**Kick-off: laser cleaning workstation for battery conductors**

We are a start-up supplying shops that build and rework battery packs. They scrape or dissolve paint off busbar ends by hand, which is slow and leaves residue. We need a standing workstation that strips it by laser under program control. Plan for 40 a year. The first units must reach users soon, and we will change the optics and work-holding as we learn.

**Work**
- Trays up to 750 × 400 mm and 25 kg, loaded by hand from the front. Nothing may stand above the work surface along the front edge.
- Long bars too: the beam must reach every point of a 1,250 × 450 mm area without re-clamping.
- Each painted end, up to 120 × 120 mm, is cleaned in one stop.
- Painted faces lie up to 120 mm above whatever the work rests on.
- Focus height holds within 1 mm over the area.
- Crossing the long side of the area takes 3.5 s at most.
- Allow 5 kg at the optics for a later camera.

**Site**
- At most 2,800 mm wide with the operator's screen and keyboard, 1,750 mm deep and 2,500 mm high.
- At most 800 kg. The users' crew must be able to roll it into place and level it.
- One 230 V single-phase, 16 A supply; 3 kW.
- Compressed air at 6 to 8 bar in 6 mm tube. The user's fume extractor takes two 44 mm hoses.
- Paint dust and metal particles are in the air all shift.

**Safety**
- The beam is open, class 4. The user provides a laser room with a door switch, which the machine must obey.
- Electrical equipment to IEC 60204-1.
- Starting must keep both the operator's hands off the work. Reaching over the table must stop the machine.
- Nothing may drop when power fails.

## Design

## What the conductors ask for

Long bars set the travel, painted ends set the lens, and hand loading sets the layout. I take 1,400 × 500 × 300 mm of travel. The head is 9.4 kg; with the camera allowance I design Z for 15 kg. Adding 15 kg for the Z slide, Y moves 30 kg. With about 45 kg of arm and carriage, X moves 75 kg.

## Keeping the front edge free

| Choice | Taken | Alternative | Why it loses |
|---|---|---|---|
| Carrying the head | Arm cantilevered from a rear portal | Bridge with a second rail in front | The rail or its travelling leg stands where trays are loaded |
| Fore-and-aft motion | Head moves | Table moves | Fixture 52 kg + nest 7 kg + tray 25 kg = 84 kg, against 30 kg |
| Lens | f = 210 mm, 145 mm field | f = 160 mm | 145 × 160/210 = 110 mm, under the 120 mm end |
| X screw lead | 25 mm | 10 mm | 1,250 mm in 3.5 s needs over 2,140 rpm; the screw whirls near 1,680 |
| Under the portal | Steel tube bearers, 120 × 60 × 3 | 60 × 60 aluminium members | Even a solid aluminium bar has under a fifth of the bending stiffness |

The whirl figure assumes a 22 mm root and 1,570 mm between bearings. At 500 mm/s the 25 mm lead turns at 1,200 rpm.

## Holding focus at the end of an arm

With the slide fully forward, the moment at the X rails is 45 kg × 9.81 × 0.45 m + 30 kg × 9.81 × 0.87 m = 455 N m. The size 25 rails are 180 mm apart with two blocks each, so a block sees 455/0.18/2 = 1.3 kN. Such blocks are rated above 20 kN, so stiffness governs.

The beam is a closed 250 × 100 × 4 tube. Over the Y travel the moment changes by 30 × 9.81 × 0.5 = 147 N m. At mid-span that twists the beam enough to lower the lens about 0.06 mm. Bending of the two 100 × 100 × 5 columns adds about 0.08 mm there, or 0.11 mm near one end, where one column takes about 70% of it. Bearers, joints and tube-wall flexing add more; my estimate for everything is 0.4 mm. Three 10 mm bulkheads, at mid-span and at the columns' inner walls, keep the tube square. M12 screws pass through the deck into the bearers.

The arm is a 20 mm spine with two 15 mm ribs and the Y trough bolted to it. Two webs carry it through the 250 mm slot in the wall, which bellows close.

## Three screws and a brake

Torques are for 2 m/s², with 100 N of drag on X and 50 N on Y and Z, at 90% screw efficiency. They include the X and Y screws' inertia but no rotors.

| Axis | Screw | Full speed | Needed | Motor rating | Rated thrust |
|---|---|---|---|---|---|
| X | 25 × 25 | 500 mm/s, 1,200 rpm | 1.35 N m | 2.4 N m | 540 N |
| Y | 16 × 10 | 500 mm/s, 3,000 rpm | 0.24 N m | 1.27 N m | 720 N |
| Z | 16 × 5 | 250 mm/s, 3,000 rpm | 0.20 N m | 1.27 N m | 1,440 N |

Each screw has an angular-contact pair at the motor and a floating tail bearing with 2.5 mm of room for growth. Without power, 15 kg drives the Z screw back with 0.1 N m; the motor's brake holds 1.3 N m. Polyurethane buffers meet the slide at least 15 mm past the travel on X and 7 mm on Y and Z.

## Optics, air and fume

Each mirror swings 11° each way, so the beam turns 22°: 210 × 0.384 = 80 mm, beyond the field's 72.5 mm. A 200 W air-cooled pulsed fibre laser stands in the cabinet. The scan head has its own screws and dowels, so it can be changed as we learn.

Two jointed ducts, posed by hand, hang on the Y slide. Their clear bore is 34 mm. Two air lines on a 330 mm bar blow across the field. At full forward travel the bar ends 15 mm inside the table's edge.

## What is made, and how

At 40 a year I use sawn, cut and milled pieces wherever possible.

| Pieces | Material | Process | What it asks of the shape |
|---|---|---|---|
| Cabinet and wall frame, but for the corner posts | 6063-T6 | Sawn profile | Square ends, M8 threads in the cores |
| Portal, bearers | S235 | Sawn tube and bar, laser-cut bulkheads, MAG welded, then machined | Raised pads; portal pads milled from one zero |
| Table, deck, fixture, nest | 6061-T6 | Routed plate | All features from the faces |
| Carriage, arm, head plates | 6061-T6 | Milled plate | Dowels at the joints that must return true |
| Bearing housings, saddles | 6061-T6 | Milled and bored | Bores open from the ends |
| Corner posts, Y and Z troughs, Y cover | 6063-T6 | Special extrusions, sawn; all but the posts machined | Constant section; rail seats milled in the troughs |
| Outer panels, edging | DC01 | Laser cut, bent where flanged, powder coated | Inset panels 1 mm clear, packed with washers |
| Lower wall panel | DC01 | Turret punched, bent, powder coated | 880 square 6 mm vents |
| Floors, electrical plate | DX51D | Laser cut; plate bent | Clinch nuts |
| Locating pegs | 303 stainless | Turned | M8 stud, cross hole for tightening |

The rail pads' shoulders are 4 mm high because the blocks run 5.5 mm above the seat. The four special sections need dies, so they are ordered first.

Bought: rails, screws, servos, bearings, laser, scanner, lens, ducts, drag chains, bellows, light bars, controls and console arm.

## Leads that follow the head

Motor and sensor cables rise through the deck. One drag chain serves X, a second serves Y, and free loops serve Z. The laser's fibre lies in a conduit that locks at 200 mm radius, so it stays out of the chains and hangs from a balancer on a boom. Three filtered fans blow into the cabinet, so air leaves through its openings and dust is not drawn in.

## Stopping it

Stop buttons, door switch, laser key and three light bars feed one safety relay. It opens the laser interlock and brakes the drives at once; torque is removed 0.1 s later. Two start buttons, 640 mm apart, are both needed for a cycle. On the machine they would keep the operator in the room with the open beam. So they share a start box with the reset and a fourth stop button; it is sent loose, goes outside the room's door, and shows in the model only by its leads. The right light bar looks 25° outward, past the machine's own hoses.

## Building and servicing

1. Bolt up the lower frame and lay the floor; set in the laser and computer. Add the top rails and bearers, then the electrical plate.
2. Fit deck, table and fixture, then bolt and dowel the portal.
3. Fit the X slide, then the wall and bellows.
4. Add arm, Z slide and head on their dowels.
5. Fit ducts, panels and console; connect the cables and the start box, prove the stops and calibrate the field.

The Y motor sits behind the arm's root, so changing it means taking the arm off whole. Dowels bring it back true. With its slide it weighs up to 75 kg, so it needs lifting points for a hoist. That need is missed: its centre of gravity has to be worked out first, and a way to keep the Y slide from rolling while the arm hangs.

## Check against the brief

| Target | Verdict |
|---|---|
| Tray 750 × 400 mm | Met: nest 870 × 480 mm clear of its step, its rear edge 3.5 mm inside the beam's reach. The 3 mm focus plate comes off for a full tray |
| 25 kg tray | To be tested for table sag, with the focus |
| Free front edge | Met: edging tops out 5 mm below the table, and nothing stands above the nest along its front. Front fences would stand 6 mm above it, so a fence behind the nest and a peg at its right stop the tray |
| Area 1,250 × 450 mm | Met: 1,400 × 500 mm of travel, all over the table. Long bars may need pegs and side fences taken off |
| 120 mm painted end | Met: 145 mm field |
| Faces to 120 mm high | Met: focus reaches 248 mm above the nest, and the duct mouths hang over 150 mm above it. The air nozzles are 98 mm above focus, so taller steps must be programmed around |
| Focus within 1 mm | To be tested; estimate 0.4 mm over the Y travel |
| Crossing in 3.5 s | Met by calculation: 1.25/0.5 + 0.5/2 = 2.75 s |
| 5 kg camera | Load met: 9.4 + 5 = 14.4 kg of Z's 15 kg. The camera's mount is still to be designed |
| Size | Met: about 2,510 wide × 1,535 deep × 2,222 mm high |
| 800 kg | Estimated at 610 kg; the finished pieces may reach 690 kg. To be weighed |
| Rolling, levelling | Levelling met: six M16 feet, each with about 5 mm of adjustment up and down. Rolling to be tested: four 500 kg casters carry about 690/4 = 173 kg each on a flat floor. If a sill leaves only two loaded they take about 345 kg each; 350 kg casters would have no margin for an off-centre load, while one of these can take 500/690 = 72% of the machine. Their steel wheels keep them 75 mm high, so the feet still lift them 5 mm off the floor, but may mark a soft floor |
| 230 V, 16 A, 3 kW | Met: laser 900 + computer 150 + servos 310 (needed torque at full speed) + low voltage 300 = 1,660 W before losses |
| Air and extractor | Connections met: 6 mm tube to an 8 bar regulator, and two 44 mm hoses; fume capture to be tested |
| Dust | Bellows, covers and filters fitted; to be tested |
| IEC 60204-1, door, reach-in stop | Missed on height: the standard wants hand controls at least 600 mm above the floor, but the main switch is at 369 mm, and the stop buttons and laser key are at 476 mm. All must move up, with the front edge kept free. The rest is designed in; to be tested, also at the right end of X |
| Both hands to start | Designed in; to be tested. The start buttons go through the ordinary I/O board, not the safety relay. One fault on the board could start a cycle, but the laser room's open door cuts the drives' power until a reset, and the reset is outside that room |
| No drop | Met: brake 1.3 N m against 0.1 N m |
| Later changes | Met: head and fixture unbolt |

Weak spots still open:
- The light bars are nearer the head than ISO 13855 asks of a guard. They are only a trip; the laser room is the guard. So each cycle is started from the box outside its door, with the room shut and empty; this costs a walk per tray. The user must give the box a place with a view of the whole room, through a laser-safe window or by camera; without one the machine mustn't be started. I have yet to hear whether the user can.
- The fibre loop may rub on the wall and arm root at the rear of Y. The first machine must be run slowly through every corner; if the loop rubs, the balancer or the wall gland must move.
- At the right end of X, hoses and leads overhang the table. If they trip the tilted light bar, or a hand gets past it, they must be tied in closer and the bar's tilt changed.
- The portal should nod at 15 to 19 Hz, an estimate to be tested; the servos must be tuned around it.

The model that follows has no lifting points on the arm, and its main switch, stop buttons and key sit too low. I won't release it until both are put right.

design.py (build123d, millimetres) builds the pieces and their assembly, and ends with product, the parts list, where each made piece names the folder of its shop programs. Part 1 of 5:

FILE: design.py
"""Cantilever-gantry laser cleaning workstation: three ball-screw slides carry a two-mirror scanner over a fixed table."""
import math
from collections import defaultdict
from contextlib import contextmanager, nullcontext
from functools import cache, wraps
from types import SimpleNamespace as Sizes

from build123d import *


RIGHT, LEFT, BACK, FRONT, UP, DOWN = (Vector(v) for v in ((1, 0, 0), (-1, 0, 0), (0, 1, 0), (0, -1, 0), (0, 0, 1), (0, 0, -1)))


def both(*values):
    """Each value on both sides of the middle."""
    return sorted(side * v for v in values for side in (-1, 1))


def row(count, pitch, middle=0):
    return [middle + (k - (count - 1) / 2) * pitch for k in range(count)]


def grid(xs, ys, zs):
    xs, ys, zs = (v if isinstance(v, (list, tuple)) else [v] for v in (xs, ys, zs))
    return [Vector(x, y, z) for x in xs for y in ys for z in zs]


def bolt_circle(diameter, z, angle=45):
    """Four holes about the z axis, at that angle on each side of x."""
    return grid(both(diameter / 2 * math.cos(math.radians(angle))), both(diameter / 2 * math.sin(math.radians(angle))), z)


# ---- Screws: ISO 261 pitches, ISO 273 clearance holes, counterbores and heads
PITCH = {3: 0.5, 4: 0.7, 5: 0.8, 6: 1, 8: 1.25, 12: 1.75, 16: 2}
CLEARANCE = {3: 3.4, 4: 4.5, 5: 5.5, 6: 6.6, 8: 9, 12: 13.5}
COUNTERBORE = {3: 6.5, 4: 8, 5: 10, 6: 11, 8: 14, 12: 20}
CAP_HEAD = {3: 5.5, 4: 7, 5: 8.5, 6: 10, 8: 13, 12: 18}
KEY = {3: 2.5, 4: 3, 5: 4, 6: 5, 8: 6, 12: 10}
PANEL_SCREW = "Button screw M5x8"
CLINCH = Sizes(d=8.7, high=2, shank=6.4, shank_l=0.9)
LEAD_IN, BUSH_HOLE = 0.5, 8
DOWELS, DOWEL_FIT = {8: ("Dowel", 24), 6: ("Medium dowel", 16), 4: ("Small dowel", 10)}, 0.02  # ISO 2338: name and length by diameter
TOMMY_D = 3.5  # the cross hole by which a round piece is tightened

# ---- Cabinet; the wall's face is y = 0
WIDTH, FRONT_Y, REAR_Y = 2000, -940, 460
HALF, DEPTH, MID_Y = WIDTH / 2, REAR_Y - FRONT_Y, (FRONT_Y + REAR_Y) / 2
FLOOR_GAP, TABLE_Z, TABLE_T = 100, 590, 12
CELL, BAR = 30, 60  # 30-series profile, slot 8
SLOT_W, SLOT_LIP, SLOT_HALF, CORE_D, CORE_HALF, CORE_TAP = 8.2, 2, {30: 8.25, 40: 10}, 6.8, 6, 25
POST_R, POST_SLOT = 25, 5
FRAME_TOP = TABLE_Z - TABLE_T
LOW_Z, HIGH_Z = FLOOR_GAP + CELL, FRAME_TOP - CELL
BAY_Z, BAY_H, BAY_W = (LOW_Z + HIGH_Z) / 2, HIGH_Z - LOW_Z - BAR, HALF - BAR - CELL
BAY_X, SIDE_X = CELL + BAY_W / 2, HALF - CELL
TOP_MEMBERS, LOW_MEMBERS, COLUMN_X = both(270), (-480, 30, 480), both(800)
BEARER = Sizes(wide=60, high=120, wall=3, r=6, strip_w=40, strip_t=12, strip_l=1300, end_w=110, end_h=140, end_t=10, end_holes=both(42))
BRACKET = Sizes(leg=32, wide=28, t=5, hole=18)
FOOT_Y, FOOT_D = both(625), 90
FOOT_WAY = (17, 14)  # room for a foot's stud, wound up to set the machine on its casters
FOOT_PLATE = Sizes(wide=60, start=-60, end=170, t=20, screws=(35, 155), caster=95, caster_holes=both(23))  # its nose lies under the post
SHEET_T, PLATE_T, FLANGE, PANEL_R, RECESS, GAP = 1.5, 2, 28, 4, 2, 1
TABLE_SCREWS = Sizes(front=grid(both(300, 890), FRONT_Y + CELL / 2, 0), inner=grid(both(255), (-500, -60), 0) + grid(both(HALF - CELL / 2), -810, 0), bearer=(-500, -60))
TABLE_GRID = grid(row(16, 90), (-910, -820), 0)
DECK_SCREWS = Sizes(x=both(255), y=(100, 370))
DECK_WAYS, WAY_D = ((-600, 365), (620, 365)), 80
STOP_X, BUTTON_Z, BUTTON_HOLE = (-900, 100, 900), 476, 22.5  # IEC 60947-5-1, 22 mm
KEY_Y = -20  # on the left side, by the console
PANEL_HOLE = Sizes(d=6, x=-42, z=503)
COVER_H, COVER_SCREW_Z = BAY_H + 48, both(BAY_H / 2 + CELL / 2)
EDGING = Sizes(wide=32, high=52, window=8, end=10, bridge=62, key_slot=(12, 6.5), bar_h=12)
FRONT_EDGE = Sizes(long=WIDTH, top=585, middle=-35, span=1900, bridges=both(326), screws=both(202, 450, 854))
SIDE_EDGE = Sizes(long=-FRONT_Y, top=597, middle=0, span=850, bridges=[0], screws=both(340))
LIGHT_WAY = -60  # the light bars' leads pass the rails
LIGHT_LEAN = 25  # the right bar looks outward, past the leads, hoses and fibre that overhang the table at that end of X
# Three fans blow in through filter mats and hold 1 kW to a rise of about 13 K. The air leaves by the side slots and,
# through the deck and past the X drive, by the wall's perforations, so that no dust is drawn in
FAN = Sizes(size=120, thick=38, holes=both(52.5), filter=126, filter_t=10)
INLET_PANEL = Sizes(x=-855, wide=200, screws=both(60), fans=[], earth=(-10, -60))  # stays on, with the main switch and all that enters
LEFT_REAR = Sizes(x=-384, wide=738, screws=row(3, 320), fans=[150], earth=(-300, -110))  # comes off over the drives
RIGHT_REAR = Sizes(x=BAY_X, wide=BAY_W + CELL, screws=row(4, 260), fans=[-90, 250], earth=None)
INLETS = Sizes(isolator=(40, 30), mains=(50, -120), extractor=(0, -120), door=(-50, -120), console=(-50, 0), start=(-50, 70))
AIR_AT, AIR_WAYS = (-330, 40), ((-220, -110), (-270, -110))  # the air set hangs outside, where it is set and drained

# ---- Fixture, about its own middle
FIXTURE = Sizes(at=(-45, -430), long=1190, wide=650, t=25, screws=grid(both(570), both(270), 0), dowels=grid(both(570), -200, 0))
NEST = Sizes(at=(45, -35), long=940, wide=480, t=6, step=(70, 400), screws=grid((-380, -110, 160, 430), (-215, 0, 215), 0), grid=grid(row(8, 90, -20), (-160, -100, -40), 0) + grid(row(5, 90, -155), (40, 100, 160), 0))
TARGET = Sizes(at=(192, 130), long=175, wide=205, t=3, screws=grid(both(75), 0, 0))
FENCE_W, FENCE_T = 20, 12
FENCES = {"Rear fence": (480, [(225, 216, 0)]), "Side fence": (280, [(-575, 90, 90), (575, 90, 90)])}  # none in front, where trays are loaded
PEG = Sizes(d=16, high=40, tip=3, stud=14, relief=3, at=[(-535, 225), (-535, 40), (535, 225), (535, 40)])

# ---- Wall
WALL_TOP, WALL_CELL = 1980, 40  # 40-series profile, slot 8
WALL_X, WALL_Y, WALL_SPAN = HALF - WALL_CELL / 2, (WALL_CELL / 2, REAR_Y - WALL_CELL / 2), WIDTH - 2 * WALL_CELL
WALL_H, WALL_MID = WALL_TOP - TABLE_Z, (WALL_TOP + TABLE_Z) / 2
OPENING = (1235, 1485)
FRONT_RAILS = (OPENING[0] - WALL_CELL / 2, OPENING[1] + WALL_CELL / 2)
REAR_RAILS = (TABLE_Z + WALL_CELL / 2, WALL_MID, WALL_TOP - WALL_CELL / 2)
HEAD_RAIL_Z = WALL_TOP - WALL_CELL
WALL_SCREW_X, TIE_SCREWS = (-700, 0, 700), both(110)
VENTS = Sizes(x=both(385), z=724, size=6, pitch=17, columns=40, rows=11)
HOSE_X, HOSE_Z, HOSE_D, HOSE_HOLE = 840, (1645, 1770), 44, 54
WALL_ELBOW = Sizes(thread=50, hole=50.5, out=26, cuff=40, tail=35, lean=27)
BOOM = Sizes(x=860, tip=-330, tower=15, balancer=-75)
REEL = Sizes(d=92, wide=56, drop=98)
LAMP = Sizes(x=both(495), long=850, d=28, out=24, cap=20)
LAMP_WAY, ROOF_WAY, GLAND_HOLE, LOOM_HOLE = (920, 1872), (790, 330), 20.5, 25.5
FIBRE_WAY, FIBRE_HOLE = (885, 1822), 40.5  # passes the isolator, which stays on its fibre
MARKERS = ((655, 1124), (870, 1062))

# ---- Guides and screw drives; each about its screw, z = 0 at the motor's flange, y away from the bed
RAIL_25 = Sizes(wide=23, high=22, pitch=60, sink=9, screw="Cap screw M6x20", top=40, block_w=48, block_l=84, under=5.5, holes=both(17.5), thread=6, deep=8)  # size 25, ISO 12090
RAIL_15 = Sizes(wide=15, high=15, pitch=60, sink=5.3, screw="Cap screw M4x16", top=28, block_w=34, block_l=61, under=4.3, holes=both(13), thread=4, deep=5)  # size 15, ISO 12090
LARGE = Sizes(name="Large", flange=80, spigot=70, circle=90, shaft=19, shaft_l=35, motor_screw="Cap screw M6x20",  # 80 mm servo flange
              coupling=(44, 18, 62), chamber=(54, 68), stub=(15, 44), journal=(17, 64), locknut=(28, 7), bearing=(17, 40, 12), seat=76, shoulder=34, tail=(17, 40, 12), groove=16.2,
              wide=116, bolts=both(47), bolt_z=(16, 70), bolt="Cap screw M8x40", grip=30, tail_t=40, tail_bolts=(10, 30), cap=(60, 10), cap_holes=both(23), cap_screw="Cap screw M5x16",
              nut=(47, 64), nut_flange=(74, 50, 12), nut_circle=(60, 30), nut_screw="Cap screw M6x20", buffer=(20, 35, 6), buffer_at=(both(48), 20), tail_buffer_at=(both(33), 0))
SMALL = Sizes(name="Small", flange=60, spigot=50, circle=70, shaft=14, shaft_l=30, motor_screw="Cap screw M5x16",  # 60 mm servo flange
              coupling=(32, 17, 51), chamber=(40, 56), stub=(10, 37), journal=(12, 52), locknut=(22, 6), bearing=(12, 28, 8), seat=62, shoulder=24, tail=(10, 26, 8), groove=9.6,
              wide=91, bolts=both(35), bolt_z=(12, 54), bolt="Cap screw M5x30", grip=23, tail_t=30, tail_bolts=(7, 23), cap=(44, 8), cap_holes=both(16), cap_screw="Cap screw M4x12",
              nut=(28, 47), nut_flange=(50, 40, 10), nut_circle=(38, 45), nut_screw="Cap screw M5x16", buffer=(15, 30, 4), buffer_at=(both(34), 12), tail_buffer_at=(both(23), 8))
MOTOR_FLANGE_T, SPIGOT_H, CAP_GAP, TAIL_INSET, TAIL_FLOAT = 8, 3, 0.5, 4, 2.5
SENSOR = Sizes(wide=20, high=8, long=32, nose=9, holes=both(6.5), holes_z=15)
SADDLE = Sizes(long=130, blocks=both(33), belly=20, channel=22, wing=17, holes=both(58), grip=16)
COVER_HOLES, COVER_HOLE_Z, SPARE_HOLE_Z, BED_HOLES, BED_SHOULDER = both(24), 66, 33, both(20), 2.5

# ---- The three slides: near is the saddle's place next to the motor, pose its place as drawn
# A limit sensor trips 2 past each end of travel; with 5 ms of delay the drive then stops X in 11, Y in 6 and Z in 3.
# Two buffers follow at 15 (X) or 7 (Y, Z). They take X's 13 J in 7 and Y's 7 J in 6, or in under 11 with the drive
# at its peak on X and at its rating on Y and Z; metal would meet after 12.5 (X) or 11.5
AXIS_Z = 1350
X = Sizes(name="X", kit=LARGE, rail=RAIL_25, d=25, lead=25, travel=1400, near=150, pose=960, nut=0, tail=1660, motor_l=125, plugs=0, gauge=both(90), blocks=both(155),
          rail_l=1860, rail_holes=31, sensors=(148, 195, 1612), floor=-46)
Y = Sizes(name="Y", kit=SMALL, rail=RAIL_15, d=16, lead=10, travel=500, near=180, pose=390, nut=-SADDLE.long / 2, tail=782, motor_l=98, plugs=180, gauge=both(65), blocks=SADDLE.blocks,
          rail_l=680, rail_holes=12, sensors=(103, 150, 747), floor=-30, bed=12, half=100, wall=4, rim=38, wings=55, bed_z=row(5, 150, 430), bed_screw="Countersunk screw M6x25",
          pins=(205, 655), way=-1, end_holes=[(-88, -36), (88, -36), (-95, 33), (95, 33)])
Z = Sizes(name="Z", kit=SMALL, rail=RAIL_15, d=16, lead=5, travel=300, near=180, pose=260, nut=-SADDLE.long / 2, tail=582, motor_l=125, plugs=-90, gauge=both(38), blocks=SADDLE.blocks,
          rail_l=480, rail_holes=8, sensors=(103, 150, 547), floor=-30, bed=8, half=65, wall=3, rim=32, wings=36, bed_z=row(4, 130, 325), bed_screw="Countersunk screw M6x20",
          pins=(195, 480), way=1, end_holes=[(-55, -34), (55, -34)])
SENSOR_WAY = (-18, 84)  # y and z of the cable hole in a trough's wall

# ---- Portal and carriage
BEAM = Sizes(long=1900, high=250, deep=100, wall=4, r=8, face=185)
BEAM_Y, BEAM_TOP = BEAM.face + BEAM.deep / 2, AXIS_Z + BEAM.high / 2
COLUMN_WALL, COLUMN_FOOT = 5, Sizes(wide=150, long=180, t=14, across=both(60), holes=both(70), pin=(-32, 70), vent=20)
BULKHEAD = Sizes(x=row(3, COLUMN_X[1] - BEAM.deep / 2), t=10, play=1, snipe=10, plug=12, plugs=row(3, 55))  # over each column and in the middle
RISER, RISER_WALL, PAD_W, PAD_T, PAD_SHOULDER = 40, 3, 30, 10, 4
SEAT_T, SEAT_SHOULDER, SEAT_MARGIN = 6, (4, 2), 10
X_MOTOR = -850
CARRIAGE_X = X_MOTOR + X.pose
CARRIAGE = Sizes(long=390, high=250, t=20, face=75, nut_holes=grid((14, 46), 0, both(40)), nut_l=60, chain_holes=grid(both(20), 0, 110))
WEB_X, WEB_SCREWS, WEB_PINS = both(116), (-60, 0, 60), both(30)

# ---- Arm, about the carriage's middle
ARM = Sizes(high=206, t=20, root=-25, root_w=252, spine=-2, long=817, rib_t=15, rib_root=108, rib_tip=16, rib_screws=row(5, 170, -395), root_screws=(-97, -45),
            spine_screws=both(25, 70), spine_pins=both(48), tray_screws=(-90, -330, -700), cap_t=6)
Y_SCREW_X, Y_MOTOR = ARM.spine + ARM.t / 2 + Y.bed - Y.floor, -30
ARM_TOP, RIB_Z = AXIS_Z + ARM.high / 2, both((ARM.high - ARM.rib_t) / 2)
ADAPTER = Sizes(t=12, long=550, chain_holes=grid(40, 0, (15, 45)))
SLIDE_Y, Z_MOTOR = Y_MOTOR - Y.pose, 1700
Z_SCREW_X = CARRIAGE_X + Y_SCREW_X + Y.wings + ADAPTER.t + Z.bed - Z.floor
CHAIN = Sizes(wide=56, high=30, side=3, bar=2, pitch=36, holes=both(10), hole=12, end_t=5)
X_CHAIN = Sizes(r=75, low=450, top=360, start=0)
Y_CHAIN = Sizes(r=170, low=160, top=228, start=-430, x=55, bracket=5)
BRACKET_T = 3
CABLE_CLAMP = Sizes(long=76, wide=14, high=30, holes=grid(both(31), 0, 0), at=(Y_CHAIN.x - CARRIAGE_X, -BRACKET_T, 210), on_root=(Y_CHAIN.x - CARRIAGE_X, ARM.t / 2, ARM.high / 2))
LOOM = Sizes(drop={-3: 60, 6: 53}, z=ARM_TOP + 12)  # between the two clamps it keeps over 8 from the wall rail
DUCT = Sizes(d=46, plate=6, wall=2, pitch=20, y=(-180, 95), z=1660, elbow=54, top=45, bottom=-20, bands=(4, 40))
DUCT_FLANGE = Sizes(wide=84, t=4, holes=(both(35), (-12, 36)))
FRONT_DUCT = [(327, 1630), (318, 1595), (288, 1535), (264, 1450), (262, 1350), (252, 1270), (205, 1212), (118, 1198), (-30, 1212), (-122, 1175), (-156, 1092), (-115, 998), (-64, 928), (-36, 865)]
REAR_DUCT = [(327, 1630), (322, 1590), (295, 1520), (266, 1440), (260, 1340), (245, 1255), (170, 1195), (50, 1155), (-44, 1122), (-130, 1095), (-165, 1025), (-145, 945), (-90, 900), (-45, 878)]

# ---- Head: x = 0 on the head plate's back, y = 0 on the Z screw, z = 0 at the saddle's middle
HEAD_AT = Vector(Z_SCREW_X + Z.wings, SLIDE_Y, Z_MOTOR - Z.pose)
HEAD = Sizes(t=10, top=65, stay=95, beam_y=-100, beam_z=-340, cube=50, bore=16, circle=34, clamps=(20, -200), clamp_t=20, slit=1.5, clamp_holes=both(22), arm_z=-165, arm_h=25)
OPTICS = Sizes(d=34, cover_w=80, cover_d=77, cover_h=320, expander=55, collar=12, boot=(35, 75))
FIBRE = Sizes(d=12, r=200, clamp_z=86, clamp_holes=both(12))  # in its conduit, which locks at that radius
FIBRE_LOOP = Sizes(out=175, rise=275, down=[(760, -250, 1695), (720, -330, 1555), (495, -330, 1465)], up=[(385, -160, 1485), (240, 20, 1705), (315, -285, 1915)], sling=(555, -325, 1490))
SPACER = Sizes(long=89, d=44, flange=64, flange_t=6, circle=54, spigot=22, spigot_l=6)
SCANNER = Sizes(long=108, wide=106, high=90, mirror=-46, apart=16, swing=11, lens_d=92, lens_h=34, lens_thread=85, glass=88, working=232)
POINTER = Sizes(mount=Vector(12, -HEAD.cube / 2, 0), at=Vector(32, -13, 10))
ROD = Sizes(d=12, long=335, stud=25, thread=14, socket=12.5, y=(-195, 90))
CLIP = Sizes(z=-310, out=6, screw=13, wall_x=(-300, 450))  # on the head plate's edge, and on the top rear rail
NOZZLE_BAR = Sizes(long=330, y=-50, lines=(-180, 70))
# The air lines are bent in to blow across the field; so set, they stay over the table and above the pegs in all of the travel
NEAR_LINE = [(18, 0, 0), (38, 0, 0), (64, 12, -8), (72, 38, -19), (62, 62, -28), (44, 68, -38)]
FAR_LINE = [(18, 0, 0), (36, -2, 0), (62, -22, -6), (72, -60, -16), (64, -92, -27), (44, -98, -38)]

# ---- Console, about its elbow
CONSOLE = Sizes(at=(-1175, -110), turn=12, base=(-1062, 40), elbow_z=(555, 620), tray_z=672, tray_t=4, keyboard=(-143, -36), mouse=(-155, -350), tilt=7, screen=(2, 885), tray_holes=grid((-98, -70), both(20), 0), plate=(-36, 110, -40, 26))

# ---- Electrics
FLOOR_Z = FLOOR_GAP + BAR + PLATE_T
LASER = Sizes(at=(500, -330), size=(440, 480, 135), holes=grid(both(232), both(200), 0))
COMPUTER = Sizes(at=(-480, -400), size=(330, 280, 130), holes=grid(both(177), both(110), 0))
GEAR_AT = Vector(-410, 150, (FLOOR_Z + FRAME_TOP - BAR) / 2)
GEAR = Sizes(long=660, high=FRAME_TOP - BAR - FLOOR_Z, feet=(-250, 40, 290), rail=(-20, -110), rail_l=600, rail_holes=both(290), board=(150, 80))
DRIVE_SIZE, SUPPLY_SIZE, AIR_SIZE = (55, 160, 150), (100, 45, 150), (130, 60, 120)
DRIVES_AT, SUPPLY_AT = [(x, 70) for x in row(3, 75, -230)], (-50, 70)
DRIVE_PLUGS = dict(zip(("mains", "logic", "stop", "control", "motor", "encoder"), row(6, 24)))
DIN_UNITS = {"Breaker": ([-280], 36, 70, 84), "Contactor": ([-230, -180], 45, 86, 78), "Safety relay": ([-100], 90, 112, 98),  # places, width, depth, height
             "Brake relay": ([-35], 16, 70, 78), "Control supply": ([20], 63, 114, 124), "Terminal row": ([150], 140, 46, 70)}
BOARD = Sizes(long=200, wide=100, t=1.6, holes=grid((-95, 0, 95), both(45), 0), stand=10, post=4.2, plug_h=7.5)
BOARD_PLUGS = {"supply": (-58, -38, 2), "X sensors": (-78, 38, 5), "Y sensors": (-48, 38, 5), "Z sensors": (-18, 38, 5), "start": (16, 38, 3), "relay": (34, 38, 2),  # x, y and poles at 3.81
               "air": (54, 38, 4), "extractor": (78, 38, 4), "card inputs": (0, -8, 15), "card outputs": (-22, -38, 7), "tower": (28, -38, 4), "pointer": (50, -38, 2)}
FRAME_EARTH, PORTAL_EARTH = Vector(-500, REAR_Y - CELL, HIGH_Z - CELL / 2), Vector(24, COLUMN_FOOT.holes[1], COLUMN_FOOT.t)
EARTH_AT, WASHER_T, SOCKETS = (305, -110), 0.6, row(5, 60)

# ---- Materials and finishes
PROFILE, PLATE, ALU_SHEET, STEEL, SHEET, GALVANISED = "aluminium 6063-T6", "aluminium 6061-T6", "aluminium 5052-H32", "mild steel S235", "steel DC01", "galvanised steel DX51D"
SILVER, WHITE, YELLOW, GREY, BLACK, BLACK_PAINT = "aluminium", "#e4e4e6 paint", "#f0b81e paint", "#6d7278 paint", "black plastic", "black paint"


# ======== Features
PIECES, MAKERS, _features = {}, {}, []


def piece(name, **entry):
    """Lists a piece, and keeps its holes, threads and folds with its solid."""
    def listed(build):
        @cache
        @wraps(build)
        def make():
            _features.append(Sizes(holes=[], threads=[], fold=None))
            part = build()
            make.features = _features.pop()
            if make.features.threads and ("bought" in entry or "threads" in entry):
                entry["threads"] = make.features.threads
            return part
        make.title, make.entry = name, entry
        PIECES[name], MAKERS[name] = entry, make
        return make
    return listed


def made(name, material, finish=SILVER, **more):
    return piece(name, folder=name.lower().replace(" ", "_"), material=material, finish=finish, **more)


def bought(name, sold_as, material, finish, grams, **more):
    return piece(name, bought=sold_as, material=material, finish=finish, grams=grams, **more)


def block(x0, x1, y0, y1, z0, z1, mode=Mode.ADD):
    with Locations(((x0 + x1) / 2, (y0 + y1) / 2, (z0 + z1) / 2)):
        Box(abs(x1 - x0), abs(y1 - y0), abs(z1 - z0), mode=mode)


def boss(d, points, along, length, mode=Mode.ADD):
    with Locations(*(Plane(origin=p, z_dir=along) for p in points)):
        Cylinder(d / 2, length, align=(Align.CENTER, Align.CENTER, Align.MIN), mode=mode)


def bore(d, points, along, depth):
    boss(d, points, along, depth, Mode.SUBTRACT)


def cone_in(d0, d1, points, along):
    with Locations(*(Plane(origin=p, z_dir=along) for p in points)):
        Cone(d0 / 2, d1 / 2, (d0 - d1) / 2, align=(Align.CENTER, Align.CENTER, Align.MIN), mode=Mode.SUBTRACT)


def note_holes(points, along, **what):
    blank = dict(tap=0, tap_depth=0, through=True, sink=0, sink_d=0, cone=0, ream=False, seat=False, clinch=False, screw=None, slot=None, shim=False, pin=0)
    _features[-1].holes += [Sizes(at=Vector(p), along=along, **blank | what) for p in points]


def note_thread(d, pitch, start, along, length, male=False):
    _features[-1].threads.append({"male": male, "d": d, "pitch": pitch, "from": list(Vector(start)), "to": list(Vector(start) + along * length)})


def thread_of(screw):
    return int(screw.split(" M")[1].split("x")[0])


def drilled(d, points, along, depth, ream=False, through=True):
    bore(d, points, along, depth)
    note_holes(points, along, d=d, depth=depth, ream=ream, through=through)


def pinned(d, points, along, thick=0, tight=False):
    """Reamed holes for dowels, which sit tight in one piece and slip into the other; blind unless the thickness is given."""
    size, depth = d - DOWEL_FIT if tight else d + DOWEL_FIT, thick or DOWELS[d][1] / 2 + 2
    bore(size, points, along, depth)
    if not thick:  # the drill's point
        with Locations(*(Plane(origin=Vector(p) + along * depth, z_dir=along) for p in points)):
            Cone(d / 2 - 0.1, 0, 0.3 * (d - 0.2), align=(Align.CENTER, Align.CENTER, Align.MIN), mode=Mode.SUBTRACT)
    note_holes(points, along, d=size, depth=depth, ream=True, through=bool(thick), pin=d * tight)


def seat(d, point, along, depth, through=False):
    """A bored H7 seat with its lead-in."""
    bore(d, [point], along, depth)
    cone_in(d + 2 * LEAD_IN, d, [point], along)
    note_holes([point], along, d=d, depth=depth, seat=True, through=through)


def tapped(d, points, along, depth, through=False):
    core, deep = round(d - PITCH[d] + 0.01, 1), depth + (0 if through else 3 * PITCH[d])
    bore(d, points, along, depth)
    if not through:
        bore(core, points, along, deep)
    note_holes(points, along, d=core, depth=deep, tap=d, tap_depth=depth, through=through)
    for p in points:
        note_thread(d, PITCH[d], p, along, depth)


def bolted(screw, points, along, thick, sink=0, slot=None, play=0, shim=False):
    """Clearance holes for that screw. sink: the counterbore's depth; slot: the run of the profile slot that holds its hammer nut."""
    size = thread_of(screw)
    d, cone = CLEARANCE[size] + play, round(2.24 * size, 2) * screw.startswith("Countersunk")
    bore(d, points, along, thick)
    if sink:
        bore(COUNTERBORE[size], points, along, sink)
    if cone:
        cone_in(cone, d, points, along)
    note_holes(points, along, d=d, depth=thick, sink=sink, sink_d=COUNTERBORE[size], cone=cone, screw=screw, slot=slot, shim=shim)


def panel_holes(points, along, slot=None, thick=SHEET_T):
    bolted(PANEL_SCREW, points, along, thick, slot=slot, play=0.5)


def shimmed_holes(points, slot, thick=SHEET_T):
    """In a top flange that goes in clear under its rail; a washer at each screw then fills the gap."""
    bolted(PANEL_SCREW, points, UP, thick + GAP, slot=slot, play=0.5, shim=True)


def clinch_holes(points, along, thick):
    """For M5 clinch nuts, which are pressed in from the far side."""
    bore(CLINCH.shank, points, along, thick)
    note_holes(points, along, d=CLINCH.shank, depth=thick, clinch=True)


def stud(d, point, along, length, pitch=None):
    boss(d, [point], along, length)
    note_thread(d, pitch or PITCH[d], point, along, length, male=True)


def socket(d, point, along, length, pitch):
    bore(d, [point], along, length)
    note_thread(d, pitch, point, along, length)


def outline(points, plane=Plane.XY, radii=None):
    """A sketch through the points; radii: {corner's index: radius}."""
    turning = sum(a[0] * b[1] - a[1] * b[0] for a, b in zip(points, points[1:] + points[:1]))
    with BuildSketch() as sketch:
        Polygon(*(points if turning > 0 else points[::-1]), align=None)
        for k, radius in (radii or {}).items():
            fillet(sketch.vertices().sort_by_distance((*points[k], 0))[0], radius)
    return plane * sketch.sketch


def turned(points):
    """A half section (r, z) to revolve about z."""
    return outline(points, Plane.XZ)


def mirrored(points):
    """A whole outline from its right half."""
    return points + [(-x, y) for x, y in points[::-1] if x]


def folded(path, t, radius=None):
    """A sheet's section across x: the path (y, z) is one face, the metal lies to its left, inside radii are t unless given."""
    path, r = [Vector(p) for p in path], radius or t
    ways = [(b - a).normalized() for a, b in zip(path, path[1:])]
    normals = [Vector(-w.Y, w.X) for w in ways]
    other = [p + (m + n) * (t / (1 + m.dot(n))) for p, m, n in zip(path, normals[:1] + normals, normals + normals[-1:])]
    radii = {}
    for k in range(1, len(path) - 1):
        left = ways[k - 1].cross(ways[k]).Z > 0
        radii[k], radii[2 * len(path) - 1 - k] = (r + t, r) if left else (r, r + t)
    _features[-1].fold = Sizes(path=[(p.X, p.Y) for p in path], t=t, r=r)
    return outline([(p.X, p.Y) for p in path + other[::-1]], Plane.YZ, radii)


def slot_points(cell):
    """A T-slot that opens at y = 0 and reaches down."""
    half = SLOT_HALF[cell]
    return mirrored([(4.25, CORE_HALF - cell / 2), (half, half + 1.75 - cell / 2), (half, -SLOT_LIP), (SLOT_W / 2, -SLOT_LIP), (SLOT_W / 2, 1)])


@cache
def slotted(cell, nx, ny):
    """The section of a slotted profile of nx by ny cells."""
    with BuildSketch() as sketch:
        RectangleRounded(nx * cell, ny * cell, 2)
        for turn, along, across in ((0, nx, ny), (90, ny, nx), (180, nx, ny), (270, ny, nx)):
            top = across * cell / 2
            with Locations(*(Rot(0, 0, turn) * Pos(s, top) for s in row(along, cell))):
                Polygon(*slot_points(cell), align=None, mode=Mode.SUBTRACT)
            if along == 2 and turn < 180:
                neck, hub = cell / 2 - SLOT_HALF[cell] - 2.2, top - cell / 2
                quarter = [(cell / 2 - CORE_HALF, hub + 4.6), (neck, hub + SLOT_HALF[cell] + 0.8), (neck, top - SLOT_LIP)]
                with Locations(Rot(0, 0, turn)):
                    Polygon(*mirrored([(s, -t) for s, t in quarter[::-1]] + quarter), align=None, mode=Mode.SUBTRACT)
        with GridLocations(cell, cell, nx, ny):
            Circle(CORE_D / 2, mode=Mode.SUBTRACT)
        if cell == WALL_CELL:
            with GridLocations(nx * cell - 10, ny * cell - 10, 2, 2):
                Rectangle(5.5, 5.5, mode=Mode.SUBTRACT)
    return sketch.sketch


def hollow(w, h, wall, r):
    """The section of a rectangular steel tube."""
    with BuildSketch() as sketch:
        RectangleRounded(w, h, r)
        RectangleRounded(w - 2 * wall, h - 2 * wall, r - wall, mode=Mode.SUBTRACT)
    return sketch.sketch


def tap_cores(points, along, length):
    for side in (-1, 1):
        tapped(8, [Vector(p) - along * side * length / 2 for p in points], along * side, CORE_TAP)


def moved(points, x=0, y=0, z=0):
    return [Vector(p) + Vector(x, y, z) for p in points]


# ======== Cabinet
@made("Corner post", PROFILE)
def make_corner_post():
    slots = [Pos(POST_SLOT, -CELL) * Rot(0, 0, 180), Pos(-CELL, POST_SLOT) * Rot(0, 0, 90), Pos(CELL, BRACKET.hole) * Rot(0, 0, -90), Pos(-CELL / 2, CELL)]
    with BuildPart() as p:
        with BuildSketch() as s:
            Rectangle(BAR, BAR)
            fillet(s.vertices().sort_by_distance((-CELL, -CELL, 0))[0], POST_R)
            offset(amount=-2.5, mode=Mode.SUBTRACT)
            with Locations(*slots):
                Rectangle(22, 11.5, align=(Align.CENTER, Align.MAX))
                Polygon(*slot_points(CELL), align=None, mode=Mode.SUBTRACT)
        extrude(amount=(FRAME_TOP - FLOOR_GAP) / 2, both=True)
    return p.part


@made("Bottom rail", PROFILE)
def make_bottom_rail():
    with BuildPart() as p:
        extrude(Plane.YZ * slotted(CELL, 1, 2), HALF - BAR, both=True)
        bolted("Cap screw M8x40", grid(both(CELL / 2), 0, -CELL), UP, BAR, sink=CELL + 10)
        bolted("Cap screw M8x40", grid(both(LOW_MEMBERS[2] + CELL / 2), -CELL / 2, both(CELL / 2)), BACK, CELL, sink=10)
    return p.part


@made("Top rail", PROFILE)
def make_top_rail():
    with BuildPart() as p:
        extrude(Plane.YZ * slotted(CELL, 1, 2), HALF - BAR, both=True)
        bolted("Cap screw M8x40", grid(both(CELL / 2), 0, CELL), DOWN, BAR, sink=CELL + 10)
        bolted("Cap screw M8x40", [(x + s, -CELL / 2, s) for x in TOP_MEMBERS for s in both(CELL / 2)], BACK, CELL, sink=10)
        bolted("Cap screw M8x30", grid([x + s for x in COLUMN_X for s in BEARER.end_holes], -CELL / 2, both(CELL / 2)), BACK, CELL, sink=10)
        drilled(BUSH_HOLE, [(LIGHT_WAY, -CELL / 2, 0)], BACK, CELL)
    return p.part


@made("Middle post", PROFILE)
def make_middle_post():
    with BuildPart() as p:
        extrude(slotted(CELL, 2, 1), BAY_H / 2, both=True)
        tap_cores(grid(both(CELL / 2), 0, 0), UP, BAY_H)
    return p.part


@made("Side rail", PROFILE)
def make_side_rail():
    with BuildPart() as p:
        extrude(Plane.ZX * slotted(CELL, 2, 2), DEPTH / 2 - BAR, both=True)
        drilled(BUSH_HOLE, [(-CELL, 0, 0)], RIGHT, BAR)
        drilled(FOOT_WAY[0], grid(0, FOOT_Y, -CELL), UP, FOOT_WAY[1], through=False)
    return p.part


def cross_member(feet):
    with BuildPart() as p:
        extrude(Plane.ZX * slotted(CELL, 2, 2), DEPTH / 2 - CELL, both=True)
        tap_cores(grid(both(CELL / 2), 0, both(CELL / 2)), BACK, DEPTH - BAR)
        if feet:
            drilled(FOOT_WAY[0], grid(0, FOOT_Y, -CELL), UP, FOOT_WAY[1], through=False)
    return p.part


@made("Cross member", PROFILE)
def make_cross_member():
    return cross_member(feet=False)


@made("Foot member", PROFILE)
def make_foot_member():
    return cross_member(feet=True)


# Two welded steel bearers tie the portal's columns to the table; on them the gantry nods at 15 to 19 Hz.
def bearer_taps():
    """Along a bearer, by thread: for table and deck, and for the column."""
    return {6: moved(grid(0, [*TABLE_SCREWS.bearer, *DECK_SCREWS.y], 0), y=-MID_Y), 12: moved(grid(0, COLUMN_FOOT.holes, 0), y=BEAM_Y - MID_Y)}


@made("Bearer", STEEL, GREY)
def make_bearer():
    b = BEARER
    with BuildPart() as p:
        extrude(Plane.ZX * hollow(b.high, b.wide, b.wall, b.r), DEPTH / 2 - CELL - b.end_t, both=True)
        for d, points in bearer_taps().items():
            drilled(d + 2, moved(points, z=b.high / 2), DOWN, b.wall)  # the strip's tap runs out here
    return p.part


@made("Bearer strip", STEEL, GREY)
def make_bearer_strip():
    b = BEARER
    with BuildPart() as p:
        block(-b.strip_w / 2, b.strip_w / 2, -b.strip_l / 2, b.strip_l / 2, -b.strip_t, 0)
        for d, points in bearer_taps().items():
            tapped(d, points, DOWN, b.strip_t, through=True)
    return p.part


@made("Bearer end", STEEL, GREY)
def make_bearer_end():
    """y = 0 lies on the top rail, z = 0 at the rail's middle."""
    b, top = BEARER, CELL - RECESS
    with BuildPart() as p:
        block(-b.end_w / 2, b.end_w / 2, 0, b.end_t, top - b.end_h, top)
        tapped(8, grid(b.end_holes, 0, both(CELL / 2)), BACK, b.end_t, through=True)
    return p.part


@bought("Corner bracket", "die-cast gusset bracket 32 x 32 x 28 for slot 8", "aluminium A380", SILVER, 28)
def make_corner_bracket():
    b = BRACKET
    with BuildPart() as p:
        extrude(outline([(0, 0), (b.leg, 0), (b.leg, b.t), (b.t, b.leg), (0, b.leg)], Plane.XZ), b.wide / 2, both=True)
        block(b.t, b.leg, 3 - b.wide / 2, b.wide / 2 - 3, b.t, b.leg, Mode.SUBTRACT)
        bolted("Cap screw M6x12", [(b.hole, 0, b.t)], DOWN, b.t, slot=RIGHT)
        bolted("Cap screw M6x12", [(b.t, 0, b.hole)], LEFT, b.t, slot=UP)
    return p.part


def hammer_nut(d):
    """z = 0 is the profile's face; the slot runs along x."""
    with BuildPart() as p:
        revolve(turned([(0, -0.5), (3.85, -0.5), (3.85, -SLOT_LIP), (7.8, -SLOT_LIP), (7.8, -4.8), (6.2, -6.4), (0, -6.4)]), Axis.Z)
        Box(7.8, 20, 20, mode=Mode.INTERSECT)
        boss(SLOT_W, [(0, 0, -0.7)], DOWN, 1)  # a sprung collar grips the slot's lips, so that the nut stays where it is put
        tapped(d, [(0, 0, -0.5)], DOWN, 5.9, through=True)
    return p.part


@bought("Hammer nut M5", "hammer nut M5 for slot 8, with retaining collar", "steel", "zinc steel", 3)
def make_hammer_nut_m5():
    return hammer_nut(5)


@bought("Hammer nut M6", "hammer nut M6 for slot 8, with retaining collar", "steel", "zinc steel", 3)
def make_hammer_nut_m6():
    return hammer_nut(6)


@made("Foot plate", STEEL, "zinc steel", threads=[])
def make_foot_plate():
    f = FOOT_PLATE
    with BuildPart() as p:
        block(-f.wide / 2, f.wide / 2, f.start, f.end, 0, f.t)
        tapped(16, [(0, 0, 0)], UP, f.t, through=True)
        tapped(6, moved(grid(f.caster_holes, f.caster_holes, 0), y=f.caster), UP, 12)
        bolted("Cap screw M6x20", grid(both(CELL / 2), f.screws, 0), UP, f.t, sink=7, slot=BACK)
    return p.part


@bought("Levelling foot", "levelling foot M16, 90 mm pad", "steel", "chrome", 420)
def make_levelling_foot():
    with BuildPart() as p:
        revolve(turned([(0, 0), (FOOT_D / 2, 0), (FOOT_D / 2, 6), (FOOT_D / 2 - 8, 13), (14, 22), (11, 30), (0, 30)]), Axis.Z)
        with BuildSketch(Plane.XY.offset(30)):
            RegularPolygon(9.5, 6, major_radius=False)
        extrude(amount=10)
        stud(16, (0, 0, 40), UP, FLOOR_GAP - 44)
    return p.part


@piece("Foot nut", bought="ISO4032 M16")
def make_foot_nut():
    with BuildPart() as p:
        with BuildSketch():
            RegularPolygon(12, 6, major_radius=False)
            Circle(8, mode=Mode.SUBTRACT)
        extrude(amount=14.8)
    return p.part


CASTER = "heavy-duty swivel caster, steel wheel 50 x 28, 75 high, 500 kg"


@bought("Caster fork", CASTER, "steel", "zinc steel", 520)
def make_caster_fork():
    with BuildPart() as p:
        block(-30, 30, -30, 30, -4, 0)
        boss(50, [(0, 0, -4)], DOWN, 10)
        extrude(outline([(-18, -14), (22, -14), (26, -58), (8, -58)], Plane.YZ), 17.5, both=True)
        block(-14.5, 14.5, -30, 40, -70, -18, Mode.SUBTRACT)
        boss(10, [(-17.5, 16, -50)], RIGHT, 35)
        bolted("Cap screw M6x12", grid(FOOT_PLATE.caster_holes, FOOT_PLATE.caster_holes, -4), UP, 4)
    return p.part


@bought("Caster wheel", CASTER, "steel", "steel", 410)
def make_caster_wheel():
    with BuildPart() as p:
        boss(50, [(-14, 16, -50)], RIGHT, 28)
        bore(10, [(-14, 16, -50)], RIGHT, 28)
    return p.part


@made("Table top", PLATE, "#8f949c aluminium")
def make_table_top():
    with BuildPart() as p:
        block(-HALF, HALF, FRONT_Y, 0, -TABLE_T, 0)
        bolted("Countersunk screw M6x20", TABLE_SCREWS.front, DOWN, TABLE_T, slot=RIGHT)
        bolted("Countersunk screw M6x20", TABLE_SCREWS.inner, DOWN, TABLE_T, slot=BACK)
        bolted("Countersunk screw M6x20", grid(COLUMN_X, TABLE_SCREWS.bearer, 0), DOWN, TABLE_T)
        tapped(6, TABLE_GRID, DOWN, TABLE_T, through=True)  # for clamps
        tapped(8, moved(FIXTURE.screws, *FIXTURE.at), DOWN, TABLE_T, through=True)
        pinned(8, moved(FIXTURE.dowels, *FIXTURE.at), DOWN, TABLE_T, tight=True)
    return p.part


@made("Deck", PLATE, "#8f949c aluminium")
def make_deck():
    with BuildPart() as p:
        block(-HALF, HALF, GAP, REAR_Y, -TABLE_T, 0)
        bore(WAY_D, DECK_WAYS, DOWN, TABLE_T)
        bolted("Countersunk screw M6x20", grid(DECK_SCREWS.x, DECK_SCREWS.y, 0), DOWN, TABLE_T, slot=BACK)
        bolted("Countersunk screw M6x20", grid(COLUMN_X, DECK_SCREWS.y, 0), DOWN, TABLE_T)
        drilled(CLEARANCE[12], moved(grid(COLUMN_X, COLUMN_FOOT.holes, 0), y=BEAM_Y), DOWN, TABLE_T)
        pinned(8, moved(grid(COLUMN_X, BEAM_Y, 0), *COLUMN_FOOT.pin), DOWN, TABLE_T, tight=True)
        for x in COLUMN_X:
            tapped(8, moved(grid(COLUMN_FOOT.across, COLUMN_FOOT.holes, 0), x, BEAM_Y), DOWN, TABLE_T, through=True)
        tapped(8, moved(grid(both(WALL_X), TIE_SCREWS, 0), y=REAR_Y / 2), DOWN, TABLE_T, through=True)
        tapped(5, grid(WALL_SCREW_X, WALL_Y[0], 0), DOWN, TABLE_T, through=True)
    return p.part


def floor_pan(side, units):
    """From the middle cross member to a side rail, about the cabinet's middle."""
    seam, reach = LOW_MEMBERS[1], DEPTH / 2 - CELL - 5
    with BuildPart() as p:
        block(seam + side * GAP, side * (SIDE_X - GAP), -reach, reach, -PLATE_T, 0)
        for end in (-1, 1):
            block(side * (HALF - BAR - 2), side * HALF, end * (DEPTH / 2 - BAR - 2), end * DEPTH, -PLATE_T, 0, Mode.SUBTRACT)
        panel_holes(grid((seam + side * CELL / 2, side * (SIDE_X - CELL / 2)), (-560, 0, 560), 0), DOWN, BACK, PLATE_T)
        clinch_holes(moved(units, y=-MID_Y), DOWN, PLATE_T)
    return p.part


@made("Left floor", GALVANISED, "zinc steel")
def make_left_floor():
    return floor_pan(-1, moved(COMPUTER.holes, *COMPUTER.at) + moved(grid(GEAR.feet, -FLANGE + 10, 0), GEAR_AT.X, GEAR_AT.Y))


@made("Right floor", GALVANISED, "zinc steel")
def make_right_floor():
    return floor_pan(1, moved(LASER.holes, *LASER.at))


def inset_panel(wide, high, slot_y, screws, radius=PANEL_R, flange=FLANGE, on_deck=False):
    """A panel for an opening between two rails: its face is y = 0, and flanges above and below are screwed to the rails from inside."""
    top = high / 2 - GAP
    extrude(folded([(flange, top), (0, top), (0, -high / 2), (flange, -high / 2)], SHEET_T, radius), wide / 2 - GAP, both=True)
    shimmed_holes(grid(screws, slot_y - RECESS, top - SHEET_T), RIGHT)
    panel_holes(grid(screws, slot_y - RECESS, SHEET_T - high / 2), DOWN, None if on_deck else RIGHT)


def front_panel(side):
    with BuildPart() as p:
        inset_panel(BAY_W, BAY_H, CELL / 2, both(250), SHEET_T, CELL - 2 * RECESS)
        if side < 0:
            bore(PANEL_HOLE.d, [(PANEL_HOLE.x + BAY_X, 0, PANEL_HOLE.z - BAY_Z)], BACK, SHEET_T)
        bore(BUTTON_HOLE, [(x - side * BAY_X, 0, BUTTON_Z - BAY_Z) for x in STOP_X if x * side > 0], BACK, SHEET_T)
    return p.part


@made("Left front panel", SHEET, WHITE)
def make_left_front_panel():
    return front_panel(-1)


@made("Right front panel", SHEET, WHITE)
def make_right_front_panel():
    return front_panel(1)


def flat_panel(wide, high):
    """A sheet that lies on the frame at y = 0."""
    with BuildSketch(Plane.ZX) as sketch:
        RectangleRounded(high, wide, 3)
    return sketch.sketch


def side_panel(console):
    with BuildPart() as p:
        extrude(flat_panel(DEPTH - 2 * BAR - 2 * GAP, COVER_H), SHEET_T)
        with BuildSketch(Plane.ZX):  # air outlets
            with GridLocations(20, 110, 6, 7):
                SlotOverall(90, 6, rotation=90)
        extrude(amount=SHEET_T, mode=Mode.SUBTRACT)
        if console:
            (start, end, low, _), middle = CONSOLE.plate, CONSOLE.base[1] - MID_Y
            block(middle + start - RECESS, middle + end + RECESS, 0, SHEET_T, HIGH_Z + CELL / 2 + low - RECESS - BAY_Z, COVER_H, Mode.SUBTRACT)
            bore(BUTTON_HOLE, moved(grid(KEY_Y, 0, BUTTON_Z), -MID_Y, 0, -BAY_Z), BACK, SHEET_T)
        panel_holes(grid((-560, 0, 560), SHEET_T, COVER_SCREW_Z), FRONT, RIGHT)
    return p.part


@made("Side panel", SHEET, WHITE)
def make_side_panel():
    return side_panel(console=False)


@made("Console side panel", SHEET, WHITE)
def make_console_side_panel():
    return side_panel(console=True)


def rear_panel(panel, holes=()):
    extrude(flat_panel(panel.wide, COVER_H), SHEET_T)
    for x in panel.fans:
        with BuildSketch(Plane.ZX) as grille:
            for z in row(15, 7):
                with Locations((z, x)):
                    SlotOverall(2 * round(math.sqrt((FAN.size / 2 - 3) ** 2 - z * z)), 4, rotation=90)
        extrude(grille.sketch, SHEET_T, mode=Mode.SUBTRACT)
        bore(CLEARANCE[4], moved(grid(FAN.holes, 0, FAN.holes), x), BACK, SHEET_T)
    for (x, z), d in holes:
        bore(d, [(x, 0, z)], BACK, SHEET_T)
    if panel.earth:
        clinch_holes(grid(panel.earth[0], 0, panel.earth[1]), BACK, SHEET_T)
    panel_holes(grid(panel.screws, SHEET_T, COVER_SCREW_Z), FRONT, RIGHT)


@made("Inlet panel", SHEET, WHITE)
def make_inlet_panel():
    with BuildPart() as p:
        rear_panel(INLET_PANEL, [(INLETS.isolator, BUTTON_HOLE), (INLETS.mains, GLAND_HOLE), (INLETS.door, GLAND_HOLE), (INLETS.extractor, GLAND_HOLE), (INLETS.start, GLAND_HOLE), (INLETS.console, LOOM_HOLE)])
    return p.part


@made("Left rear panel", SHEET, WHITE)
def make_left_rear_panel():
    with BuildPart() as p:
        rear_panel(LEFT_REAR)
    return p.part


@made("Right rear panel", SHEET, WHITE)
def make_right_rear_panel():
    with BuildPart() as p:
        rear_panel(RIGHT_REAR, [(way, GLAND_HOLE) for way in AIR_WAYS])
        clinch_holes(moved(ears(AIR_SIZE), AIR_AT[0], SHEET_T, AIR_AT[1]), FRONT, SHEET_T)
    return p.part


def bar_screws(edge):
    """A light bar is screwed to the edging's ends, and to the bridges between its windows."""
    return [edge.middle + x for x in (-edge.span / 2, *edge.bridges, edge.span / 2)]


def bar_windows(edge):
    """Where each window starts and ends."""
    e, holds = EDGING, bar_screws(edge)
    ends = [holds[0] + e.end, *(x + s for x in holds[1:-1] for s in both(e.bridge / 2)), holds[-1] - e.end]
    return zip(ends[::2], ends[1::2])


def edging(edge):
    """An upturned channel: y = 0 lies on the frame, z = 0 is its top, where the light bar looks out."""
    e, drop, holds = EDGING, HIGH_Z + CELL / 2 - edge.top, bar_screws(edge)
    with BuildPart() as p:
        extrude(folded([(0, drop - 9), (0, 0), (-e.wide, 0), (-e.wide, -e.high)], SHEET_T, PANEL_R), edge.long / 2, both=True)
        with BuildSketch():
            for start, end in bar_windows(edge):
                with Locations(((start + end) / 2, -e.wide / 2)):
                    SlotOverall(end - start, e.window)
            with Locations(*grid(holds, -e.wide / 2, 0)):
                SlotOverall(10, 5)
        extrude(amount=-SHEET_T, mode=Mode.SUBTRACT)
        with BuildSketch(Plane.ZX.offset(-e.wide)):  # for the key; the screws go in from below
            with Locations(*((drop, edge.middle + x) for x in edge.screws + edge.bridges)):
                SlotOverall(*e.key_slot)
        extrude(amount=SHEET_T, mode=Mode.SUBTRACT)
        bolted("Button screw M4x8", grid(holds, -e.wide / 2, 0), DOWN, SHEET_T)
        panel_holes(moved(grid(edge.screws, -SHEET_T, drop), edge.middle), BACK, RIGHT)
    return p.part


@made("Front edging", SHEET, YELLOW)
def make_front_edging():
    return edging(FRONT_EDGE)


@made("Side edging", SHEET, YELLOW)
def make_side_edging():
    return edging(SIDE_EDGE)


def light_bar(edge, lean=0):
    """Senders and receivers lie side by side in the one bar, and see what comes within range by the light it throws back."""
    holds = bar_screws(edge)
    with BuildPart() as p:
        block(holds[0] - EDGING.end, holds[-1] + EDGING.end, -10, 10, -EDGING.bar_h, 0)
        tapped(4, grid(holds, 0, 0), DOWN, 8)
        if lean:  # the optics' face slopes outward under each window
            for start, end in bar_windows(edge):
                with Locations(Pos(start, EDGING.window / 2) * Rot(lean, 0, 0)):
                    Box(end - start, EDGING.window, EDGING.window, align=(Align.MIN, Align.MAX, Align.MIN), mode=Mode.SUBTRACT)
    return p.part


LIGHT_BAR = "diffuse infrared light bar with background suppression, range 1400, no reflector, two tested outputs, 24 V"


@bought("Front light bar", LIGHT_BAR + " 5 W, 1920 long", "aluminium", "#4a2a14 plastic", 750)
def make_front_light_bar():
    return light_bar(FRONT_EDGE)


@bought("Side light bar", LIGHT_BAR + " 3 W, 870 long", "aluminium", "#4a2a14 plastic", 340)
def make_side_light_bar():
    return light_bar(SIDE_EDGE)


@bought("Tilted light bar", LIGHT_BAR + f" 3 W, 870 long, optics tilted {LIGHT_LEAN} degrees", "aluminium", "#4a2a14 plastic", 340)
def make_tilted_light_bar():
    return light_bar(SIDE_EDGE, LIGHT_LEAN)


# ======== Controls: z = 0 on the panel, +z toward the operator
LEGEND_T = 2


def button_plate(size):
    """A square plate with a screw's head in each corner."""
    with BuildSketch() as plate:
        RectangleRounded(size, size, 3)
        Circle(11.2, mode=Mode.SUBTRACT)
    extrude(plate.sketch, LEGEND_T)
    boss(5, grid(both(size / 2 - 5), both(size / 2 - 5), LEGEND_T), UP, 1.5)


@bought("Stop guard", "emergency stop shroud 72 mm for 22 mm buttons", "PA6", "#f07a1e plastic", 25)
def make_stop_guard():
    with BuildPart() as p:
        revolve(turned([(11.2, 0), (36, 0), (36, 4), (31, 6), (29, 32), (26, 32), (26, LEGEND_T), (11.2, LEGEND_T)]), Axis.Z)
        block(-40, 40, -12, 12, 10, 40, Mode.SUBTRACT)
        button_plate(68)
    return p.part


@bought("Emergency stop button", "emergency stop button 22 mm, 40 mm mushroom, twist release", "PA6", "#d42a2a plastic", 40)
def make_emergency_stop_button():
    with BuildPart() as p:
        revolve(outline([(0, 0), (14.5, 0), (14.5, 8), (11, 8), (11, 18), (20, 18), (20, 31), (0, 33)], Plane.XZ, {6: 6}), Axis.Z)
        stud(22, (0, 0, 0), DOWN, 16, pitch=1.5)
    return p.part


@bought("Legend plate", "legend plate 60 x 60 for 22 mm buttons", "ABS", "#e8b81e plastic", 8)
def make_legend_plate():
    with BuildPart() as p:
        button_plate(60)
    return p.part


@bought("Laser key", "key operator 22 mm, two positions, key comes out when off", "zinc", "chrome", 55)
def make_laser_key():
    with BuildPart() as p:
        boss(30, [(0, 0, 0)], UP, 16)
        block(-1, 1, -11, 11, 16, 38)
        stud(22, (0, 0, 0), DOWN, 16, pitch=1.5)
    return p.part


def switch_block(wide, high, deep):
    with BuildPart() as p:
        boss(30, [(0, 0, 0)], DOWN, 14)
        block(-wide / 2, wide / 2, -high / 2, high / 2, -deep, -14)
        socket(22, (0, 0, 0), DOWN, 14, 1.5)
    return p.part


@bought("Contact block", "two-pole contact block 24 V 3 A with M22 collar", "PA6", "dark grey plastic", 30)
def make_contact_block():
    return switch_block(30, 40, 48)

@bought("Isolator knob", "lockable handle for a 22 mm main switch", "PA6", "#d42a2a plastic", 40)
def make_isolator_knob():
    with BuildPart() as p:
        boss(48, [(0, 0, 0)], UP, 10)
        block(-6, 6, -23, 23, 10, 30)
        stud(22, (0, 0, 0), DOWN, 16, pitch=1.5)
    return p.part


@bought("Main switch", "two-pole main switch 230 V 25 A with M22 collar", "PA6 V0", "dark grey plastic", 120)
def make_main_switch():
    return switch_block(50, 56, 64)


def gland_body(thread, way):
    r = thread / 2
    with BuildPart() as p:
        with BuildSketch():
            RegularPolygon(r + 2, 6, major_radius=False)
        extrude(amount=5)
        revolve(turned([(0, 5), (r + 1.5, 5), (r + 1.5, 20), (r - 2, 26), (0, 26)]), Axis.Z)
        stud(thread, (0, 0, 0), DOWN, 10, pitch=1.5)
        Hole(way / 2)
    return p.part


def gland_locknut(thread):
    with BuildPart() as p:
        with BuildSketch():
            RegularPolygon(thread / 2 + 3, 6, major_radius=False)
        extrude(amount=-6)
        socket(thread, (0, 0, 0), DOWN, 6, 1.5)
    return p.part


@bought("Gland", "cable gland M20 x 1.5 with strain relief", "PA6", BLACK, 12)
def make_gland():
    return gland_body(20, 10)


@bought("Gland nut", "gland locknut M20 x 1.5", "PA6", BLACK, 3)
def make_gland_nut():
    return gland_locknut(20)


@bought("Loom gland", "split cable gland M25 x 1.5 with strain relief, for leads with plugs", "PA6", BLACK, 20)
def make_loom_gland():
    return gland_body(25, 12.5)


@bought("Loom gland nut", "gland locknut M25 x 1.5", "PA6", BLACK, 4)
def make_loom_gland_nut():
    return gland_locknut(25)


@bought("Fibre gland", "split conduit gland M40 x 1.5 with strain relief, for 12 mm", "PA6", BLACK, 45)
def make_fibre_gland():
    return gland_body(40, FIBRE.d + 0.2)


@bought("Fibre gland nut", "gland locknut M40 x 1.5", "PA6", BLACK, 8)
def make_fibre_gland_nut():
    return gland_locknut(40)


@bought("Fan filter", "inlet filter for 120 mm fans, G3 mat under a snap-on grille", "ABS", BLACK, 55)
def make_fan_filter():
    half = FAN.filter / 2
    with BuildPart() as p:
        block(-half, half, 0, FAN.filter_t, -half, half)
        bore(FAN.size - 5, [(0, 0, 0)], BACK, FAN.filter_t)
        with Locations(*grid(0, FAN.filter_t - 1, row(7, 14))):
            Box(FAN.size, 2, 2)
        bolted("Cap screw M4x50", grid(FAN.holes, FAN.filter_t, FAN.holes), FRONT, FAN.filter_t, sink=7)
    return p.part


@bought("Fan", "axial fan 120 x 38, 24 V 6 W, with plug", "PBT-GF30", BLACK, 260)
def make_fan():
    with BuildPart() as p:
        block(-FAN.size / 2, FAN.size / 2, -FAN.thick, 0, -FAN.size / 2, FAN.size / 2)
        bore(FAN.size - 5, [(0, 0, 0)], FRONT, FAN.thick)
        boss(46, [(0, -4, 0)], FRONT, FAN.thick - 4)
        block(-FAN.size / 2, FAN.size / 2, -FAN.thick, 3 - FAN.thick, -3, 3)
        with Locations(*(Rot(0, 72 * k, 0) * Pos(36, -18, 0) * Rot(40, 0, 0) for k in range(5))):
            Box(36, 1.5, 30)
        bore(CLEARANCE[4], grid(FAN.holes, 0, FAN.holes), FRONT, FAN.thick)
    return p.part


# ======== Fixture
def fence_screws(long):
    return grid((20 - long / 2, 0, long / 2 - 20), 0, 0)


@made("Fixture plate", PLATE, "#eceef0 aluminium", threads=[])
def make_fixture_plate():
    f = FIXTURE
    with BuildPart() as p:
        with BuildSketch():
            RectangleRounded(f.long, f.wide, 4)
        extrude(amount=-f.t)
        bolted("Cap screw M8x25", f.screws, DOWN, f.t, sink=12)
        pinned(8, f.dowels, DOWN, f.t)
        tapped(8, PEG.at, DOWN, f.t, through=True)
        fences = [(Pos(x, y) * Rot(0, 0, turn) * Pos(s)).position for long, places in FENCES.values() for x, y, turn in places for s in fence_screws(long)]
        tapped(6, moved(NEST.screws, *NEST.at) + fences, DOWN, 16)
    return p.part


@made("Nest plate", PLATE, "#e2e4e8 aluminium")
def make_nest_plate():
    n = NEST
    x, y = n.long / 2, n.wide / 2
    corners = [(-x, -y), (x, -y), (x, y), (n.step[0] - x, y), (n.step[0] - x, y - n.step[1]), (-x, y - n.step[1])]
    with BuildPart() as p:
        extrude(outline(corners, radii=dict.fromkeys(range(6), 8)), -n.t)
        bolted("Countersunk screw M6x20", n.screws, DOWN, n.t)
        tapped(6, n.grid, DOWN, n.t, through=True)  # for the work's clamps
        tapped(4, moved(TARGET.screws, *TARGET.at), DOWN, n.t, through=True)
    return p.part


@made("Focus target", ALU_SHEET, "#35373a aluminium")
def make_focus_target():
    with BuildPart() as p:
        with BuildSketch():
            RectangleRounded(TARGET.long, TARGET.wide, 2)
        extrude(amount=-TARGET.t)
        bolted("Button screw M4x8", TARGET.screws, DOWN, TARGET.t)
    return p.part


def fence(name):
    long = FENCES[name][0]
    with BuildPart() as p:
        block(-long / 2, long / 2, -FENCE_W / 2, FENCE_W / 2, -FENCE_T, 0)
        bolted("Cap screw M6x16", fence_screws(long), DOWN, FENCE_T, sink=7)
    return p.part


@made("Rear fence", PLATE, "#f4f5f6 aluminium")
def make_rear_fence():
    return fence("Rear fence")


@made("Side fence", PLATE, "#f4f5f6 aluminium")
def make_side_fence():
    return fence("Side fence")


def stud_end(d, long, relief):
    """The half section of a turned stud under z = 0, with its relief and chamfer."""
    root = d / 2 - 0.8 * PITCH[d]
    note_thread(d, PITCH[d], (0, 0, -relief), DOWN, long - relief, male=True)
    return [(0, -long), (root, -long), (d / 2, d / 2 - root - long), (d / 2, -relief), (root, -relief), (root, 0)]


@made("Locating peg", "stainless steel 303", "stainless steel", threads=[])
def make_locating_peg():
    g = PEG
    with BuildPart() as p:
        revolve(turned(stud_end(8, g.stud, g.relief) + [(g.d / 2, 0), (g.d / 2, g.high - g.tip), (g.d / 2 - g.tip, g.high), (0, g.high)]), Axis.Z)
        drilled(TOMMY_D, [(-g.d / 2, 0, g.high - 10)], RIGHT, g.d)
    return p.part


# ======== Wall
WALL_SINK = WALL_CELL / 2 - CORE_HALF + 1


def wall_post(levels):
    with BuildPart() as p:
        extrude(slotted(WALL_CELL, 1, 1), WALL_H)
        bolted("Cap screw M8x45", grid(-WALL_CELL / 2, 0, [z - TABLE_Z for z in levels]), RIGHT, WALL_CELL, sink=WALL_SINK)
    return p.part


@made("Front wall post", PROFILE)
def make_front_wall_post():
    return wall_post([*FRONT_RAILS, *row(2, WALL_CELL, HEAD_RAIL_Z)])


@made("Rear wall post", PROFILE)
def make_rear_wall_post():
    return wall_post(REAR_RAILS)


@made("Wall rail", PROFILE)
def make_wall_rail():
    with BuildPart() as p:
        extrude(Plane.YZ * slotted(WALL_CELL, 1, 1), WALL_SPAN / 2, both=True)
        tap_cores([(0, 0, 0)], RIGHT, WALL_SPAN)
    return p.part


@made("Head rail", PROFILE)
def make_head_rail():
    with BuildPart() as p:
        extrude(Plane.YZ * slotted(WALL_CELL, 1, 2), WALL_SPAN / 2, both=True)
        tap_cores(grid(0, 0, both(WALL_CELL / 2)), RIGHT, WALL_SPAN)
    return p.part
